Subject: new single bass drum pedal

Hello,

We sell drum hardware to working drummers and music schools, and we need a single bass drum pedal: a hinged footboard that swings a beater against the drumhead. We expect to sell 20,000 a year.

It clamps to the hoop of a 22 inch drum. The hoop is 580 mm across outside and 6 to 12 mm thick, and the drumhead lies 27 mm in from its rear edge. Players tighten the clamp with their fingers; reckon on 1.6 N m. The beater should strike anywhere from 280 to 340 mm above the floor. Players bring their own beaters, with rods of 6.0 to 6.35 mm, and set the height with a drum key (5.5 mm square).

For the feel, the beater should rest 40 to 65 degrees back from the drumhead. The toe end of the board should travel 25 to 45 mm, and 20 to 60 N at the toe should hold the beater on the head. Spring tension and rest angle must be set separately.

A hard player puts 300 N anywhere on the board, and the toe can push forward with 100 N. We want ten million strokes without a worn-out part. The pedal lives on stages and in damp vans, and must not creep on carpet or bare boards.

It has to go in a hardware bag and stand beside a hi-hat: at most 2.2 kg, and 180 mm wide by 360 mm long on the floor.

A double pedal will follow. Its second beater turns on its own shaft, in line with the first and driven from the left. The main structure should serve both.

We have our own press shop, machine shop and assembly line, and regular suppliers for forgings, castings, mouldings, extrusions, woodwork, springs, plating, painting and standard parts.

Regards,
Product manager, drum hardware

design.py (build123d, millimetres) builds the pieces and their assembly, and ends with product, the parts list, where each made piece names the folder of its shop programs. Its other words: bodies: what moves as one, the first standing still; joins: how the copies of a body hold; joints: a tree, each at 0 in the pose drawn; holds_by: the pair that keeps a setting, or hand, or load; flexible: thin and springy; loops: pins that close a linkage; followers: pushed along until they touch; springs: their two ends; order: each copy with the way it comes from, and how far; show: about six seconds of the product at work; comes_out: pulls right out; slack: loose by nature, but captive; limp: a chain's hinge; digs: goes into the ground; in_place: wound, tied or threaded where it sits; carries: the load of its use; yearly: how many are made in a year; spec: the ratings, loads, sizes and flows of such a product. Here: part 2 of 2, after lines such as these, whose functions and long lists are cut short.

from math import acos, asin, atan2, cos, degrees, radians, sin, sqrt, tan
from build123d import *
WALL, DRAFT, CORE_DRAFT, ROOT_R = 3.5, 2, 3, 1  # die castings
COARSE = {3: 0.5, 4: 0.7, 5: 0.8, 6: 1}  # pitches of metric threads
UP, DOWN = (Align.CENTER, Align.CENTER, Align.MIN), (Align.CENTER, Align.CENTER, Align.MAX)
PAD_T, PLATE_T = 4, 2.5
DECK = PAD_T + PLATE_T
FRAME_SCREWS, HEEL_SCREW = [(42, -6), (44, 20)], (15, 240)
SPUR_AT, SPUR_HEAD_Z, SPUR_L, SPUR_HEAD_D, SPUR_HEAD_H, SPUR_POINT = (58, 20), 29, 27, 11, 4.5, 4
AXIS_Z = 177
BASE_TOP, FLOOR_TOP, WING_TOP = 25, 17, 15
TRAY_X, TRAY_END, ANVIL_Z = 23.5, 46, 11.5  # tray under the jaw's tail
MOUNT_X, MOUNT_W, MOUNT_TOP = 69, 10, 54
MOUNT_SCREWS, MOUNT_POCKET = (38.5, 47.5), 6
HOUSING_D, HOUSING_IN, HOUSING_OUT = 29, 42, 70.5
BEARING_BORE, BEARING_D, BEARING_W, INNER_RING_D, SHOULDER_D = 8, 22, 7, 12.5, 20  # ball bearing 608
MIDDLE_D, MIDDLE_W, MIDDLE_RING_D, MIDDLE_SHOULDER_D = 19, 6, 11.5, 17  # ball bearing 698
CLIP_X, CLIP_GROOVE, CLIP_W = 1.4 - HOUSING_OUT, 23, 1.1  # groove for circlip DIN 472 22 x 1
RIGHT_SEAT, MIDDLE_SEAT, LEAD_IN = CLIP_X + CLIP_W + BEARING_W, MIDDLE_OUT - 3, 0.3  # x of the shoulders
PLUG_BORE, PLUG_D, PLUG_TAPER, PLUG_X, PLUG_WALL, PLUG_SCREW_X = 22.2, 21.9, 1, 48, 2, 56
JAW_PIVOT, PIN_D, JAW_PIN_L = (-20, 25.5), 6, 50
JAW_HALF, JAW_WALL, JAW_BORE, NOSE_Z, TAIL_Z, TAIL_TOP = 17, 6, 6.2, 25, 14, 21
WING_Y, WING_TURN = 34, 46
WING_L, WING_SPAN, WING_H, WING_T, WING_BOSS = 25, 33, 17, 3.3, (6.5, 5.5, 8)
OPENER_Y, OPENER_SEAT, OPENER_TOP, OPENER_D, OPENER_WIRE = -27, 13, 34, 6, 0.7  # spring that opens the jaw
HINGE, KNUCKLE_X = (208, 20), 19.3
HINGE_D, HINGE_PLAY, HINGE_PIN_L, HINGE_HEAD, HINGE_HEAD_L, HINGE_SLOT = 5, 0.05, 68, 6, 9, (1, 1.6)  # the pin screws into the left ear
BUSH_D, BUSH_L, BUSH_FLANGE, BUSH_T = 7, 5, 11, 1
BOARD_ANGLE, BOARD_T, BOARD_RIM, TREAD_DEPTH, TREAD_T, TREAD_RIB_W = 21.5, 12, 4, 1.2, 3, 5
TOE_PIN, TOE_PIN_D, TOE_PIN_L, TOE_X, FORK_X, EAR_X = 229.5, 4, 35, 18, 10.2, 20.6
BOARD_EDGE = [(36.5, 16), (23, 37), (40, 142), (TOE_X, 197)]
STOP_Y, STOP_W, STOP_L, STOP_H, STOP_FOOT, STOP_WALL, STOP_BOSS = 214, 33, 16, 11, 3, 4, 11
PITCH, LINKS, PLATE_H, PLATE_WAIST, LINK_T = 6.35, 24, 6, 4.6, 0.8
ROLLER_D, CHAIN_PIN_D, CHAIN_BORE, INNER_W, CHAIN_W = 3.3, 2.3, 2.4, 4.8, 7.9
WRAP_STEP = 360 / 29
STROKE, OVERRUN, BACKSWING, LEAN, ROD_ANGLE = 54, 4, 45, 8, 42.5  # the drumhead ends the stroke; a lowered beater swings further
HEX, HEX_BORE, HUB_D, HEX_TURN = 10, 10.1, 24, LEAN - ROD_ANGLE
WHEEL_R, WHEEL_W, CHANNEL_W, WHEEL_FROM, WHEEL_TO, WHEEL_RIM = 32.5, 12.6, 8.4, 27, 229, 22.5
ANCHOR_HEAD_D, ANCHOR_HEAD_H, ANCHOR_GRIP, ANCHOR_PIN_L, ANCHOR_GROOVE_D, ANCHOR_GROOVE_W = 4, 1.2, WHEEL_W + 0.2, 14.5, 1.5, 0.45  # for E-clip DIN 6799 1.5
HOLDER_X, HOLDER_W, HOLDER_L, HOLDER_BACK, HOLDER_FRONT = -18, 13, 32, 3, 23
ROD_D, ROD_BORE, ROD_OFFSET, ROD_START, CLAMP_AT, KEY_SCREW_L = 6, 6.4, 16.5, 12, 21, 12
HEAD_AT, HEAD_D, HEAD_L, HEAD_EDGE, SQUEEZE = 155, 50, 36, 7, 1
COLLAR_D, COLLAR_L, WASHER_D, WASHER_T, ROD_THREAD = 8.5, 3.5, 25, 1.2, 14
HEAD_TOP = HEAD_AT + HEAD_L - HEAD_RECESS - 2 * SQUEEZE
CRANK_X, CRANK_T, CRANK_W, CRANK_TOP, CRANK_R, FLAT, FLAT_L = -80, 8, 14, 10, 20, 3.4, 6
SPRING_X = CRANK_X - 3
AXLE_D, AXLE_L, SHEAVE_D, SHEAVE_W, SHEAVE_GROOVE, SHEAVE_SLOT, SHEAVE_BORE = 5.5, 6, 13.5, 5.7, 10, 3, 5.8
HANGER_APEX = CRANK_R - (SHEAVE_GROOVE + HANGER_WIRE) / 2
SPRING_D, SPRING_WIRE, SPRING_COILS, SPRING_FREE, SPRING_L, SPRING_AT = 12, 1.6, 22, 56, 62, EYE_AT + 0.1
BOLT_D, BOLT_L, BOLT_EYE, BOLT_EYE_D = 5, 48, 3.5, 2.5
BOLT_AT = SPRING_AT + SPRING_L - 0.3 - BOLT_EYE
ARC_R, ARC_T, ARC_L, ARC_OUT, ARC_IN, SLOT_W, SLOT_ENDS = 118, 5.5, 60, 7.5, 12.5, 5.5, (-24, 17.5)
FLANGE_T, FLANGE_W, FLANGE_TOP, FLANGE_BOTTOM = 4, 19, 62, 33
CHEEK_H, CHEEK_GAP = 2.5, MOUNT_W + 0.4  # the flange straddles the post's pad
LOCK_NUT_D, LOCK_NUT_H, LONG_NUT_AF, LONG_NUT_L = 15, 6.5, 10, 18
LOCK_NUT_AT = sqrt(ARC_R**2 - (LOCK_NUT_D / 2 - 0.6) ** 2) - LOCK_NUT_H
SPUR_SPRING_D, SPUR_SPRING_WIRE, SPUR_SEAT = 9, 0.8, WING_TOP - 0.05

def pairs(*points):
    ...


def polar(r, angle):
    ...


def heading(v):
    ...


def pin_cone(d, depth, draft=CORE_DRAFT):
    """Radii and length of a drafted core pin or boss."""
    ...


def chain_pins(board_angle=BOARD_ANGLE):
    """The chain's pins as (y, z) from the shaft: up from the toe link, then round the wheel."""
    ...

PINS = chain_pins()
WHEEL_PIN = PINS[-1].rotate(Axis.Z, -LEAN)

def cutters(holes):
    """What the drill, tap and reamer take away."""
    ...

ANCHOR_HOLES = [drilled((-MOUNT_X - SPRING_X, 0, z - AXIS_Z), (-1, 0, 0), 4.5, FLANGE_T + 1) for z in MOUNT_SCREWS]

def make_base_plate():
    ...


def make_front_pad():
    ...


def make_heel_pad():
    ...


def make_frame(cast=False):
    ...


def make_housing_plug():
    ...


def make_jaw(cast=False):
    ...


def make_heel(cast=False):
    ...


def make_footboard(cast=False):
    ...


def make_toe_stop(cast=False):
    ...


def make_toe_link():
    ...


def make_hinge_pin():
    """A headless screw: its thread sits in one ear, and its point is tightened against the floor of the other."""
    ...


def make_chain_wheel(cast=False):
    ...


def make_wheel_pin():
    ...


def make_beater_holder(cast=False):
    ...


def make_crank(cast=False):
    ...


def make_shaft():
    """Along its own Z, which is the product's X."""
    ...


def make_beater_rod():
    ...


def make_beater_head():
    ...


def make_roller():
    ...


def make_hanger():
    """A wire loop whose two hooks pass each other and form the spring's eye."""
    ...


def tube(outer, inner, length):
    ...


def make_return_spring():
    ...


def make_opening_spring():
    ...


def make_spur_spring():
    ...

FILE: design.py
def make_tension_bolt():
    with BuildPart() as bolt:
        Cylinder(BOLT_D / 2, BOLT_L, align=UP)
        chamfer(bolt.edges().filter_by(GeomType.CIRCLE), 0.5)
        with Locations((0, 0, BOLT_EYE)):
            Cylinder(BOLT_EYE_D / 2, 2 * BOLT_D, rotation=(0, 90, 0), mode=Mode.SUBTRACT)
    return bolt.part


def make_lock_nut():
    with BuildPart() as nut:
        Cylinder(LOCK_NUT_D / 2, LOCK_NUT_H, align=UP)  # knurled
        chamfer(nut.edges().filter_by(GeomType.CIRCLE), 0.6)
        Hole(BOLT_D / 2)
    return nut.part

def make_long_nut():
    with BuildPart() as nut:
        with BuildSketch():
            RegularPolygon(LONG_NUT_AF / 2, 6, major_radius=False)
        extrude(amount=LONG_NUT_L)
        Hole(BOLT_D / 2)
    return nut.part


def make_spring_anchor(cast=False):
    """About the point of the shaft's axis above the slot."""
    under, inner = -ARC_R - ARC_T, -MOUNT_X - SPRING_X
    with BuildPart() as anchor:
        with BuildSketch(Plane.XY.offset(under)) as plan:
            Polygon((-ARC_OUT, -ARC_L / 2), (ARC_IN, -ARC_L / 2), (ARC_IN, ARC_L / 2), (-ARC_OUT, ARC_L / 2), align=None)
            fillet(plan.vertices().group_by(Axis.Y)[-1], 8)
            fillet(plan.vertices().group_by(Axis.Y)[0], 2.5)
        extrude(amount=2 * ARC_T, taper=DRAFT)
        with BuildSketch(Plane.YZ):
            Circle(ARC_R + ARC_T)
            Circle(ARC_R, mode=Mode.SUBTRACT)
        extrude(amount=inner, both=True, mode=Mode.INTERSECT)
        fillet(anchor.faces().filter_by(GeomType.CYLINDER).filter_by(lambda f: f.area > 500).sort_by(Axis.Z)[-1].edges(), 1)
        for z in (FLANGE_TOP, FLANGE_BOTTOM):  # flange against the post
            with BuildSketch(Plane.XY.offset(under)):
                with Locations((inner, 0)):
                    RectangleRounded(2 * FLANGE_T, FLANGE_W, 1.5)
            extrude(amount=z - AXIS_Z - under, taper=1)
        split(bisect_by=Plane.YZ.offset(inner + CHEEK_H), keep=Keep.BOTTOM)
        with Locations((inner, 0, under)):
            Box(FLANGE_T, CHEEK_GAP, ARC_L, align=(Align.MIN, Align.CENTER, Align.CENTER), mode=Mode.SUBTRACT)
        with BuildSketch(Plane.XY.offset(under)):
            with Locations((0, sum(SLOT_ENDS) / 2)):
                SlotCenterToCenter(SLOT_ENDS[1] - SLOT_ENDS[0], SLOT_W, rotation=90)
        extrude(amount=2 * ARC_T, taper=-DRAFT, mode=Mode.SUBTRACT)
        if not cast:
            add(cutters(ANCHOR_HOLES), mode=Mode.SUBTRACT)
    return anchor.part


def make_spur():
    with BuildPart() as spur:
        with BuildSketch(Plane.XZ) as section:
            Polygon((0, -SPUR_L), (0.6, -SPUR_L), (3, SPUR_POINT - SPUR_L), (3, 0), (SPUR_HEAD_D / 2, 0), (SPUR_HEAD_D / 2, SPUR_HEAD_H), (0, SPUR_HEAD_H), align=None)
            fillet(section.vertices().group_by(Axis.X)[-1], 0.6)
        revolve(axis=Axis.Z)
    return spur.part


# Bought parts


def make_chain_link(outer):
    """From one pin at the origin to the next on +X."""
    across = INNER_W / 2 + (0.05 if outer else -LINK_T)
    with BuildPart() as link:
        with BuildSketch(Plane.XY.offset(across), Plane.XY.offset(-across - LINK_T)):
            Rectangle(PITCH, PLATE_WAIST, align=(Align.MIN, Align.CENTER))
            with Locations((0, 0), (PITCH, 0)):
                Circle(PLATE_H / 2)
        extrude(amount=LINK_T)
        with Locations((0, 0), (PITCH, 0)):
            if outer:
                Cylinder(CHAIN_PIN_D / 2, CHAIN_W)
            else:
                Cylinder(ROLLER_D / 2, INNER_W)
                Hole(CHAIN_BORE / 2)
    return link.part


def socket(af, depth, top):
    with BuildPart() as key:
        with BuildSketch(Plane.XY.offset(top)):
            RegularPolygon(af / 2, 6, major_radius=False)
        extrude(amount=-depth)
    return key.part


def make_button_screw(d, length):
    with BuildPart() as screw:
        Cylinder(d / 2, length, align=DOWN)
        chamfer(screw.edges().group_by(Axis.Z)[0], 0.12 * d)
        Cylinder(0.95 * d, 0.55 * d, align=UP)
        fillet(screw.edges().group_by(Axis.Z)[-1], 0.5 * d)
        add(socket(0.6 * d, 0.35 * d, 0.55 * d), mode=Mode.SUBTRACT)
    return screw.part


def make_set_screw(d, length):
    with BuildPart() as screw:
        Cylinder(d / 2, length, align=DOWN)
        chamfer(screw.edges().group_by(Axis.Z)[0], 0.12 * d)
        add(socket(d / 2, 0.39 * length, 0), mode=Mode.SUBTRACT)
    return screw.part


def make_spring_pin(d, length):
    with BuildPart() as pin:
        Cylinder(d / 2, length)
        chamfer(pin.edges().filter_by(GeomType.CIRCLE), 0.1 * d)
        Hole(0.3 * d)
        Box(0.12 * d, d, length, align=(Align.CENTER, Align.MAX, Align.CENTER), mode=Mode.SUBTRACT)
    return pin.part


def make_bush():
    with BuildPart() as bush:
        Cylinder(BUSH_D / 2, BUSH_L - BUSH_T, align=DOWN)
        Cylinder(BUSH_FLANGE / 2, BUSH_T, align=UP)
        Hole(HINGE_D / 2 + 0.02)
    return bush.part


def make_circlip():
    with BuildPart() as clip:
        with BuildSketch():
            Circle(CLIP_GROOVE / 2)
            with Locations((0, -0.5)):
                Circle(CLIP_GROOVE / 2 - 2, mode=Mode.SUBTRACT)
            with Locations(*pairs((4.5, -8.2))):
                Circle(2)
                Circle(1, mode=Mode.SUBTRACT)
            Rectangle(5.1, CLIP_GROOVE, align=(Align.CENTER, Align.MAX), mode=Mode.SUBTRACT)
        extrude(amount=CLIP_W - 0.1)
    return clip.part


def make_wheel_clip():
    with BuildPart() as clip:
        with BuildSketch():
            Circle(2)
            Circle(ANCHOR_GROOVE_D / 2, mode=Mode.SUBTRACT)
            Rectangle(1.3, 2, align=(Align.CENTER, Align.MAX), mode=Mode.SUBTRACT)
        extrude(amount=ANCHOR_GROOVE_W - 0.05)
    return clip.part


def make_key_screw():
    with BuildPart() as screw:
        Cylinder(5, 1.8, align=UP)
        fillet(screw.edges().group_by(Axis.Z)[-1], 0.7)
        with BuildSketch():
            RectangleRounded(5.5, 5.5, 0.5)  # square for a drum key
        extrude(amount=8.3)
        chamfer(screw.edges().group_by(Axis.Z)[-1], 0.4)
        Cylinder(3, KEY_SCREW_L, align=DOWN)
        chamfer(screw.edges().group_by(Axis.Z)[0], 0.7)
    return screw.part


def make_wing_screw():
    lobe, (_, neck, high) = 0.165 * WING_SPAN, WING_BOSS
    with BuildPart() as screw:
        with BuildSketch(Plane.XZ):
            with Locations((WING_SPAN / 2 - lobe, WING_H - lobe)):
                Circle(lobe)
            with Locations((neck / 2, 0.55 * high)):
                Rectangle(neck / 2, 0.7 * high)
            make_hull()
        extrude(amount=WING_T / 2, both=True, taper=8)
        mirror(about=Plane.YZ)
        Cone(*WING_BOSS, align=UP)
        Cylinder(3, WING_L, align=DOWN)
        chamfer(screw.edges().group_by(Axis.Z)[0], 0.6)
    return screw.part


def make_axle_screw():
    with BuildPart() as screw:
        with Locations((0, 0, AXLE_L)):
            Cylinder(4.25, 2.4, align=UP)
        fillet(screw.edges().group_by(Axis.Z)[-1], 0.8)
        with Locations((0, 0, AXLE_L + 2.4)):
            Box(1.2, 9, 1.2, align=DOWN, mode=Mode.SUBTRACT)
        Cylinder(AXLE_D / 2, AXLE_L, align=UP)
        Cylinder(2, 6, align=DOWN)
    return screw.part


def make_head_nut():
    with BuildPart() as nut:
        add(socket(10, 5.2, 5.2))
        Cylinder(4.5, 7, align=UP)
        Hole(ROD_D / 2)
    return nut.part


def along_x(x, y, z, angle=0):
    """Own Z along the product's X, own X at an angle from +Y."""
    return Plane((x, y, z), x_dir=(0, cos(radians(angle)), sin(radians(angle))), z_dir=(1, 0, 0)).location


def on_shaft(x, angle=LEAN):
    return along_x(x, 0, AXIS_Z, angle)


def on_spring(distance):
    """On the spring's line, own Z pointing down it."""
    return Pos(SPRING_X, 0, AXIS_Z) * Rot(180 + LEAN, 0, 0) * Pos(0, 0, distance)


def on_rod(distance):
    return on_shaft(HOLDER_X, ROD_ANGLE) * Pos(distance, ROD_OFFSET) * Rot(0, 90, 0)


def on_chain(k):
    return along_x(0, PINS[k].X, AXIS_Z + PINS[k].Y, heading(PINS[k + 1] - PINS[k]))


ON_BOARD = Pos(0, *HINGE) * Rot(0, 0, 180) * Rot(BOARD_ANGLE, 0, 0)
ON_TOE_PIN = ON_BOARD * Pos(0, TOE_PIN) * Rot(0, 90, 0) * Rot(0, 0, 90)
FLIP = Rot(180, 0, 0)
IN_HUB = Pos(0, -HEX / 2 - 6) * Rot(90, 0, 0)

if __name__ == "__main__":
    inner_link, outer_link = make_chain_link(False), make_chain_link(True)
    base_screw, anchor_screw, set_screw = make_button_screw(5, 10), make_button_screw(4, 12), make_set_screw(5, 6)
    spur, spur_spring, bush, washer = make_spur(), make_spur_spring(), make_bush(), tube(WASHER_D, ROD_D + 0.4, WASHER_T)
    assembly = Compound(children=[
        Pos(0, 0, PAD_T) * make_base_plate(),  # Base plate-1
        make_front_pad(),  # Front pad-1
        make_heel_pad(),  # Heel pad-1
        make_frame(),  # Frame-1
        *[Pos(*at, PAD_T) * FLIP * base_screw for at in pairs(*FRAME_SCREWS, HEEL_SCREW)],  # Base screw
        *[Pos(*at, SPUR_HEAD_Z) * spur for at in pairs(SPUR_AT)],  # Spur
        *[Pos(*at, SPUR_SEAT) * spur_spring for at in pairs(SPUR_AT)],  # Spur spring
        on_shaft(HOUSING_OUT) * FLIP * make_housing_plug(),  # Housing plug-1

        Pos(PLUG_SCREW_X, 0, AXIS_Z + pin_cone(PLUG_D, HOUSING_OUT - PLUG_SCREW_X, PLUG_TAPER)[1] + 3) * make_set_screw(3, 3),  # Plug screw-1
        make_jaw(),  # Jaw-1
        along_x(0, *JAW_PIVOT) * make_spring_pin(PIN_D, JAW_PIN_L),  # Jaw pin-1
        Pos(0, WING_Y, ANVIL_Z + WING_L) * Rot(0, 0, WING_TURN) * make_wing_screw(),  # Wing screw-1
        Pos(0, OPENER_Y, OPENER_SEAT) * make_opening_spring(),  # Opening spring-1
        make_heel(),  # Heel-1
        *[along_x(0, *HINGE) * Rot(turn, 0, 0) * Pos(0, 0, KNUCKLE_X) * bush for turn in (0, 180)],  # Hinge bush
        along_x(BOARD_EDGE[0][0] - 1, *HINGE) * FLIP * make_hinge_pin(),  # Hinge pin-1
        ON_BOARD * make_footboard(),  # Footboard-1
        ON_BOARD * Pos(0, STOP_Y, BOARD_T / 2) * make_toe_stop(),  # Toe stop-1
        ON_BOARD * Pos(0, STOP_Y, BOARD_T / 2 - TREAD_DEPTH - TREAD_T) * FLIP * make_button_screw(4, 8),  # Toe screw-1
        ON_TOE_PIN * make_toe_link(),  # Toe link-1
        ON_TOE_PIN * make_spring_pin(TOE_PIN_D, TOE_PIN_L),  # Toe pin-1
        *[on_chain(k) * outer_link for k in range(0, LINKS, 2)],  # Outer link
        *[on_chain(k) * inner_link for k in range(1, LINKS, 2)],  # Inner link
        on_shaft(-WHEEL_W / 2) * Pos(WHEEL_PIN) * make_wheel_pin(),  # Wheel pin-1
        on_shaft(ANCHOR_GRIP - WHEEL_W / 2) * Pos(WHEEL_PIN) * make_wheel_clip(),  # Wheel clip-1
        on_shaft(0) * make_shaft(),  # Shaft-1
        on_shaft(RIGHT_SEAT - BEARING_W) * tube(BEARING_D, INNER_RING_D + 0.2, BEARING_W),  # Bearing outer ring-1
        on_shaft(RIGHT_SEAT - BEARING_W) * tube(INNER_RING_D, BEARING_BORE, BEARING_W),  # Bearing inner ring-1
        on_shaft(MIDDLE_SEAT - MIDDLE_W) * tube(MIDDLE_D, MIDDLE_RING_D + 0.2, MIDDLE_W),  # Middle bearing outer ring-1
        on_shaft(MIDDLE_SEAT - MIDDLE_W) * tube(MIDDLE_RING_D, BEARING_BORE, MIDDLE_W),  # Middle bearing inner ring-1
        on_shaft(CLIP_X + 0.05) * make_circlip(),  # Circlip-1
        on_shaft(0) * make_chain_wheel(),  # Chain wheel-1
        on_shaft(HOLDER_X, ROD_ANGLE) * make_beater_holder(),  # Beater holder-1
        on_shaft(CRANK_X) * make_crank(),  # Crank-1
        *[on_shaft(x) * IN_HUB * set_screw for x in (0, HOLDER_X)],  # Set screw
        on_shaft(CRANK_X + CRANK_T / 2) * Pos(0, FLAT + 6) * Rot(-90, 0, 0) * make_set_screw(4, 6),  # Crank screw-1
        on_rod(0) * make_beater_rod(),  # Beater rod-1
        on_rod(HEAD_AT - SQUEEZE) * make_beater_head(),  # Beater head-1
        *[on_rod(at) * washer for at in (HEAD_AT - WASHER_T, HEAD_TOP)],  # Head washer
        on_rod(HEAD_TOP + WASHER_T) * make_head_nut(),  # Head nut-1
        on_shaft(HOLDER_X, ROD_ANGLE) * Pos(CLAMP_AT, ROD_OFFSET - ROD_D / 2 - KEY_SCREW_L) * Rot(90, 0, 0) * make_key_screw(),  # Rod screw-1
        on_shaft(SPRING_X) * Pos(0, -CRANK_R) * make_roller(),  # Roller-1
        on_shaft(CRANK_X) * Pos(0, -CRANK_R) * FLIP * make_axle_screw(),  # Axle screw-1
        on_shaft(SPRING_X) * Pos(0, -HANGER_APEX) * make_hanger(),  # Hanger-1
        on_spring(SPRING_AT) * make_return_spring(),  # Return spring-1
        on_spring(BOLT_AT) * make_tension_bolt(),  # Tension bolt-1
        on_spring(LOCK_NUT_AT) * make_lock_nut(),  # Lock nut-1
        on_spring(ARC_R + ARC_T) * make_long_nut(),  # Long nut-1
        Pos(SPRING_X, 0, AXIS_Z) * make_spring_anchor(),  # Spring anchor-1
        *[along_x(-MOUNT_X - FLANGE_T + (AXIS_Z - ARC_R - ARC_T - z - 3) * sin(radians(1)), 0, z) * FLIP * anchor_screw for z in MOUNT_SCREWS],  # Anchor screw
    ])


def made(name, material, finish, **more):
    return {name: {"folder": name.lower().replace(" ", "_"), "material": material, "finish": finish, **more}}


def thread(d, start, end, male=True):
    return [{"male": male, "d": d, "pitch": COARSE[d], "from": [0, 0, start], "to": [0, 0, end]}]


def copies(name, count):
    return [f"{name}-{k + 1}" for k in range(count)]


def put(*names, way=None, travel=30):
    return {"put": list(names), **({"from": way, "travel": travel} if way else {})}


def playing(swing):
    """The chain's hinges with the beater swung from rest: the board lies where the chain is taut."""
    high, low = BOARD_ANGLE + 8, BOARD_ANGLE - 10
    for _ in range(30):
        pins = chain_pins((high + low) / 2)
        high, low = (high, (high + low) / 2) if heading(pins[-1]) - heading(PINS[-1]) > swing else ((high + low) / 2, low)
    turned = [heading(pins[k + 1] - pins[k]) - heading(PINS[k + 1] - PINS[k]) for k in range(FREE_LINKS + 1)]
    hanger = round(heading(Vector(SPRING_AT + SPRING_L, 0) - polar(CRANK_R, swing)) - swing, 2)
    return {"beater": swing, "roller": hanger, "hanger": hanger, **{f"chain {k}": round((turned[k - 1] - turned[k] + 180) % 360 - 180, 2) for k in range(TAUT_LINKS + 1, FREE_LINKS + 1)}}


X, Y, Z = Vector(1, 0, 0), Vector(0, 1, 0), Vector(0, 0, 1)
SPRING_WAY, ROD_WAY, BOARD_UP = (place.z_axis.direction for place in (on_spring(0), on_rod(0), ON_BOARD))
CHAIN_LINKS = [f"{('Outer', 'Inner')[k % 2]} link-{k // 2 + 1}" for k in range(LINKS)]
TAUT_LINKS, FREE_LINKS = 7, 17
CHAIN = {"bought": "roller chain 04C-1, 24 pitches with a connecting link", "material": "steel", "finish": "blackened steel", "grams": 0.9}

product = {
    "name": "Chain-drive bass drum pedal",
    "yearly": 20000,
    "pieces": {
        **made("Base plate", "steel DC01", "black paint"),
        **made("Front pad", "rubber NR", "black rubber"),
        **made("Heel pad", "rubber NR", "black rubber"),
        **made("Frame", "aluminium A380", "black paint", threads=[{"male": False, "d": 6, "pitch": 1, "from": [*at, DECK], "to": [*at, WING_TOP]} for at in pairs(SPUR_AT)]),
        **made("Jaw", "aluminium A380", "black paint"),
        **made("Heel", "aluminium A380", "aluminium"),
        **made("Footboard", "aluminium A380", "aluminium"),
        **made("Toe stop", "aluminium A380", "aluminium"),
        **made("Chain wheel", "aluminium A380", "aluminium"),
        **made("Beater holder", "aluminium A380", "aluminium"),
        **made("Toe link", "sintered steel", "nickel"),
        **made("Crank", "zinc", "chrome"),
        **made("Spring anchor", "zinc", "chrome"),
        **made("Housing plug", "ABS", "grey plastic"),
        **made("Roller", "acetal (POM)", "grey plastic"),
        **made("Shaft", "free-cutting steel 11SMnPb30", "chrome"),
        **made("Beater rod", "bolt steel 23MnB4", "nickel"),
        **made("Hinge pin", "cold-heading steel C10C", "nickel", threads=thread(HINGE_HEAD, 0, HINGE_HEAD_L)),
        **made("Wheel pin", "bolt steel 23MnB4", "nickel"),
        **made("Spur", "cold-heading steel C10C", "nickel", threads=thread(6, -2, SPUR_POINT - SPUR_L)),
        **made("Tension bolt", "cold-heading steel C10C", "nickel", threads=thread(5, 0, BOLT_L)),
        **made("Lock nut", "cold-heading steel C10C", "nickel", threads=thread(5, 0, LOCK_NUT_H, False)),
        **made("Long nut", "cold-heading steel C10C", "nickel", threads=thread(5, 0, LONG_NUT_L, False)),
        **made("Hanger", "bolt steel 23MnB4", "nickel"),
        **made("Return spring", "spring steel", "steel"),
        **made("Opening spring", "spring steel", "steel"),
        **made("Spur spring", "spring steel", "steel"),
        "Beater head": {"bought": "hard wool felt beater head 50 x 36, bore 6", "material": "felt", "finish": "#a98552 felt", "grams": 35},
        "Head washer": {"bought": "penny washer M6, 25 x 1.2", "material": "steel", "finish": "zinc steel", "grams": 4.3},
        "Head nut": {"bought": "ISO7040 M6"},
        "Outer link": CHAIN,
        "Inner link": CHAIN,
        "Bearing outer ring": {"bought": "BEARING 608"},
        "Bearing inner ring": {"bought": "BEARING 608"},
        "Middle bearing outer ring": {"bought": "BEARING 698"},
        "Middle bearing inner ring": {"bought": "BEARING 698"},
        "Circlip": {"bought": "bore circlip DIN 472 22 x 1, groove 23 x 1.1", "material": "spring steel", "finish": "blackened spring steel", "grams": 1, "flexible": True},
        "Wheel clip": {"bought": "DIN6799 1.5"},
        "Hinge bush": {"bought": "flanged plain bush 5 x 7 x 5, flange 11, plastic", "material": "filled pa6 with solid lubricant", "finish": "dark grey plastic", "grams": 0.2},
        "Jaw pin": {"bought": "slotted spring pin ISO 8752 6 x 50, heavy duty", "material": "spring steel", "finish": "oiled spring steel", "grams": 6.8},
        "Toe pin": {"bought": "slotted spring pin ISO 8752 4 x 35, heavy duty", "material": "spring steel", "finish": "oiled spring steel", "grams": 2.1},
        # The next five kinds of screw, the axle screw and the hinge pin go in with thread locker, which no join names
        "Base screw": {"bought": "ISO7380 M5x10"},
        "Anchor screw": {"bought": "ISO7380 M4x12"},
        "Toe screw": {"bought": "ISO7380 M4x8"},
        "Set screw": {"bought": "ISO4026 M5x6"},
        "Crank screw": {"bought": "ISO4026 M4x6"},
        "Plug screw": {"bought": "ISO4026 M3x3"},
        "Rod screw": {"bought": "drum key tension screw M6 x 12, square 5.5, steel, chrome", "material": "mild steel", "finish": "chrome", "grams": 4.8, "threads": thread(6, 0, -KEY_SCREW_L)},
        "Wing screw": {"bought": "wing screw M6 x 25, DIN 316, zinc steel", "material": "malleable iron and steel 4.6", "finish": "zinc steel", "grams": 16, "threads": thread(6, 0, -WING_L)},
        "Axle screw": {"bought": "slotted shoulder screw DIN 923 M4 x 6", "material": "steel", "finish": "nickel", "grams": 2.6, "threads": thread(4, 0, -6)},
    },
    "bodies": {
        "frame": ["Frame-1"],
        "shaft": ["Shaft-1", "Chain wheel-1", "Wheel pin-1", "Wheel clip-1", "Beater holder-1", "Crank-1", "Axle screw-1", "Rod screw-1", "Crank screw-1",
                  "Bearing inner ring-1", "Middle bearing inner ring-1", *copies("Set screw", 2), *CHAIN_LINKS[FREE_LINKS:]],
        "rod": ["Beater rod-1", "Beater head-1", "Head nut-1", *copies("Head washer", 2)],
        f"link {TAUT_LINKS}": CHAIN_LINKS[:TAUT_LINKS],
        **{f"link {k + 1}": [CHAIN_LINKS[k]] for k in range(TAUT_LINKS, FREE_LINKS)},
        "board": ["Footboard-1", "Hinge pin-1", "Toe stop-1", "Toe screw-1", "Toe link-1", "Toe pin-1"],
        "roller": ["Roller-1"],
        "hanger": ["Hanger-1"],
        "jaw": ["Jaw-1"],
        "wing screw": ["Wing screw-1"],
        "nuts": ["Lock nut-1", "Long nut-1"],
        "bolt": ["Tension bolt-1"],
        **{spur: [spur] for spur in copies("Spur", 2)},
    },
    "joins": [
        ["Front pad-1", "Base plate-1", "glue"], ["Heel pad-1", "Base plate-1", "glue"],
        ["Bearing inner ring-1", "Shaft-1", "press"], ["Middle bearing outer ring-1", "Frame-1", "press"],
        *([bush, "Heel-1", "press"] for bush in copies("Hinge bush", 2)),
        ["Jaw pin-1", "Frame-1", "press"], ["Toe pin-1", "Footboard-1", "press"], ["Toe pin-1", "Toe link-1", "press"],
    ],
    "joints": [
        # The pedal has no stops: the drumhead ends the stroke and the spring turns the backswing
        {"name": "beater", "type": "hinge", "on": "frame", "moves": "shaft", "at": [0, 0, AXIS_Z], "axis": X, "range": [-BACKSWING, STROKE + OVERRUN]},
        {"name": "beater height", "type": "slide", "on": "shaft", "moves": "rod", "at": on_rod(0).position, "axis": ROD_WAY, "range": [HOLDER_L + COLLAR_L + WASHER_T - HEAD_AT, HOLDER_L - ROD_START],
         "comes_out": True, "holds_by": ["Rod screw-1", "Beater rod-1"]},
        {"name": "footboard", "type": "hinge", "on": "frame", "moves": "board", "at": [0, *HINGE], "axis": X, "range": [-8, 8]},
        {"name": f"chain {FREE_LINKS}", "type": "hinge", "on": "shaft", "moves": f"link {FREE_LINKS}", "at": on_chain(FREE_LINKS).position, "axis": X, "range": [-WRAP_STEP, 0]},
        *({"name": f"chain {k}", "type": "hinge", "on": f"link {k + 1}", "moves": f"link {k}", "at": on_chain(k).position, "axis": X, "range": [-60, 60], "limp": True}
          for k in range(FREE_LINKS - 1, TAUT_LINKS - 1, -1)),
        {"name": "roller", "type": "hinge", "on": "shaft", "moves": "roller", "at": on_spring(CRANK_R).position, "axis": X},
        {"name": "hanger", "type": "hinge", "on": "shaft", "moves": "hanger", "at": on_spring(CRANK_R).position, "axis": X, "range": [-70, 55], "slack": True},
        {"name": "jaw", "type": "hinge", "on": "frame", "moves": "jaw", "at": [0, *JAW_PIVOT], "axis": X, "range": [-2.3, 15]},
        {"name": "clamp", "type": "screw", "on": "jaw", "moves": "wing screw", "at": [0, WING_Y, TAIL_Z], "axis": [0, 0, -1], "pitch": 1, "range": [-3700, 5130], "comes_out": True},
        # The bolt slides in the curved slot, and the beater's rest moves with it
        {"name": "rest angle", "type": "hinge", "on": "frame", "moves": "nuts", "at": [SPRING_X, 0, AXIS_Z], "axis": X, "range": [-19, 0], "holds_by": ["Lock nut-1", "Spring anchor-1"]},
        {"name": "tension", "type": "screw", "on": "nuts", "moves": "bolt", "at": on_spring(BOLT_AT).position, "axis": SPRING_WAY, "pitch": COARSE[BOLT_D], "range": [-2160, 2160]},
        # Past the free length of their springs the spurs screw right out
        *({"name": f"spur {k}", "type": "screw", "on": "frame", "moves": f"Spur-{k}", "at": [*at, DECK], "axis": -Z, "pitch": 1, "range": [-540, 2160]} for k, at in enumerate(pairs(SPUR_AT), 1)),
    ],
    "loops": [
        {"between": [f"link {TAUT_LINKS}", "board"], "at": on_chain(0).position, "axis": X},  # the chain only pulls, and can go slack
    ],
    "followers": [{"joint": "jaw", "between": ["Wing screw-1", "Frame-1"], "toward": -1}],
    "springs": [
        {"copy": "Return spring-1", "from": ["hanger", on_spring(SPRING_AT).position], "to": ["bolt", on_spring(SPRING_AT + SPRING_L).position]},
        {"copy": "Opening spring-1", "from": ["frame", [0, OPENER_Y, OPENER_SEAT]], "to": ["jaw", [0, OPENER_Y, OPENER_TOP]]},
        *({"copy": f"Spur spring-{k}", "from": ["frame", [*at, SPUR_SEAT]], "to": [f"Spur-{k}", [*at, SPUR_HEAD_Z]]} for k, at in enumerate(pairs(SPUR_AT), 1)),
    ],
    "digs": copies("Spur", 2),
    "carries": [{"on": ["Footboard-1"], "newtons": 300}],
    "spec": {"grams": 1950, "size": [161, 321, 333], "work": [{"drive": "footboard", "by": "foot", "out": "beater", "travel": STROKE}],
             "loads": [{"joint": "clamp", "newton_metres": 1.6}]},
    "order": [
        put("Frame-1"),
        {"put": ["Middle bearing outer ring-1", "Middle bearing inner ring-1"], "path": [-20 * X, 40 * Z]},
        put("Chain wheel-1", way=Z, travel=60), put("Beater holder-1", way=Z, travel=60),
        {"group": "shaft", "steps": [put("Shaft-1"), put("Bearing outer ring-1", "Bearing inner ring-1", way=-X)]},
        put("@shaft", way=-X, travel=110), put("Circlip-1", way=-X),
        put("Housing plug-1", way=X), put("Plug screw-1", way=Z),
        put("Crank-1", way=-X), put("Crank screw-1", way=-SPRING_WAY), put("Set screw-1", "Set screw-2", way=SPRING_WAY, travel=15),
        put("Spring anchor-1", way=-X), put(*copies("Anchor screw", 2), way=-X),
        put("Opening spring-1", way=Z), put("Jaw-1", way=Z, travel=35), put("Jaw pin-1", way=X, travel=75),
        put(*copies("Spur spring", 2), way=Z, travel=10), put(*copies("Spur", 2), way=Z),
        put("Base plate-1", way=-Z), put(*copies("Base screw", 4), way=-Z), put("Wing screw-1", way=Z),
        {"group": "board", "steps": [
            put("Heel-1"), put("Hinge bush-1", way=X), put("Hinge bush-2", way=-X),
            put("Footboard-1", way=BOARD_UP), put("Hinge pin-1", way=X, travel=70),
            put("Toe stop-1", way=BOARD_UP), put("Toe screw-1", way=-BOARD_UP),
            put("Toe link-1", way=ON_TOE_PIN.x_axis.direction), put("Toe pin-1", way=X, travel=40)]},
        put("@board", way=Y, travel=100), put("Base screw-5", "Base screw-6", way=-Z), put("Front pad-1", "Heel pad-1", way=-Z),
        {"put": CHAIN_LINKS, "in_place": "wound"}, put("Wheel pin-1", way=-X, travel=16), put("Wheel clip-1", way=-SPRING_WAY, travel=10),
        put("Roller-1", way=-X), put("Axle screw-1", way=-X),
        {"put": ["Hanger-1"], "path": [-3.5 * SPRING_WAY, -20 * X]},
        put("Lock nut-1", way=-X), put("Tension bolt-1", way=SPRING_WAY, travel=28), put("Long nut-1", way=SPRING_WAY, travel=28),
        put("Return spring-1", way=-X),
        {"group": "beater", "steps": [put("Beater rod-1"), *(put(copy, way=ROD_WAY, travel=50) for copy in ("Head washer-1", "Beater head-1", "Head washer-2", "Head nut-1"))]},
        put("@beater", way=ROD_WAY, travel=40), put("Rod screw-1", way=-on_shaft(0, ROD_ANGLE).y_axis.direction, travel=15),
    ],
    "show": [{"move": {"clamp": 1440}, "seconds": 1}, *({"move": playing(STROKE * k / 3), "seconds": 0.25} for k in (1, 2, 3, 2, 1, 0, -1, 0) * 2)],
}
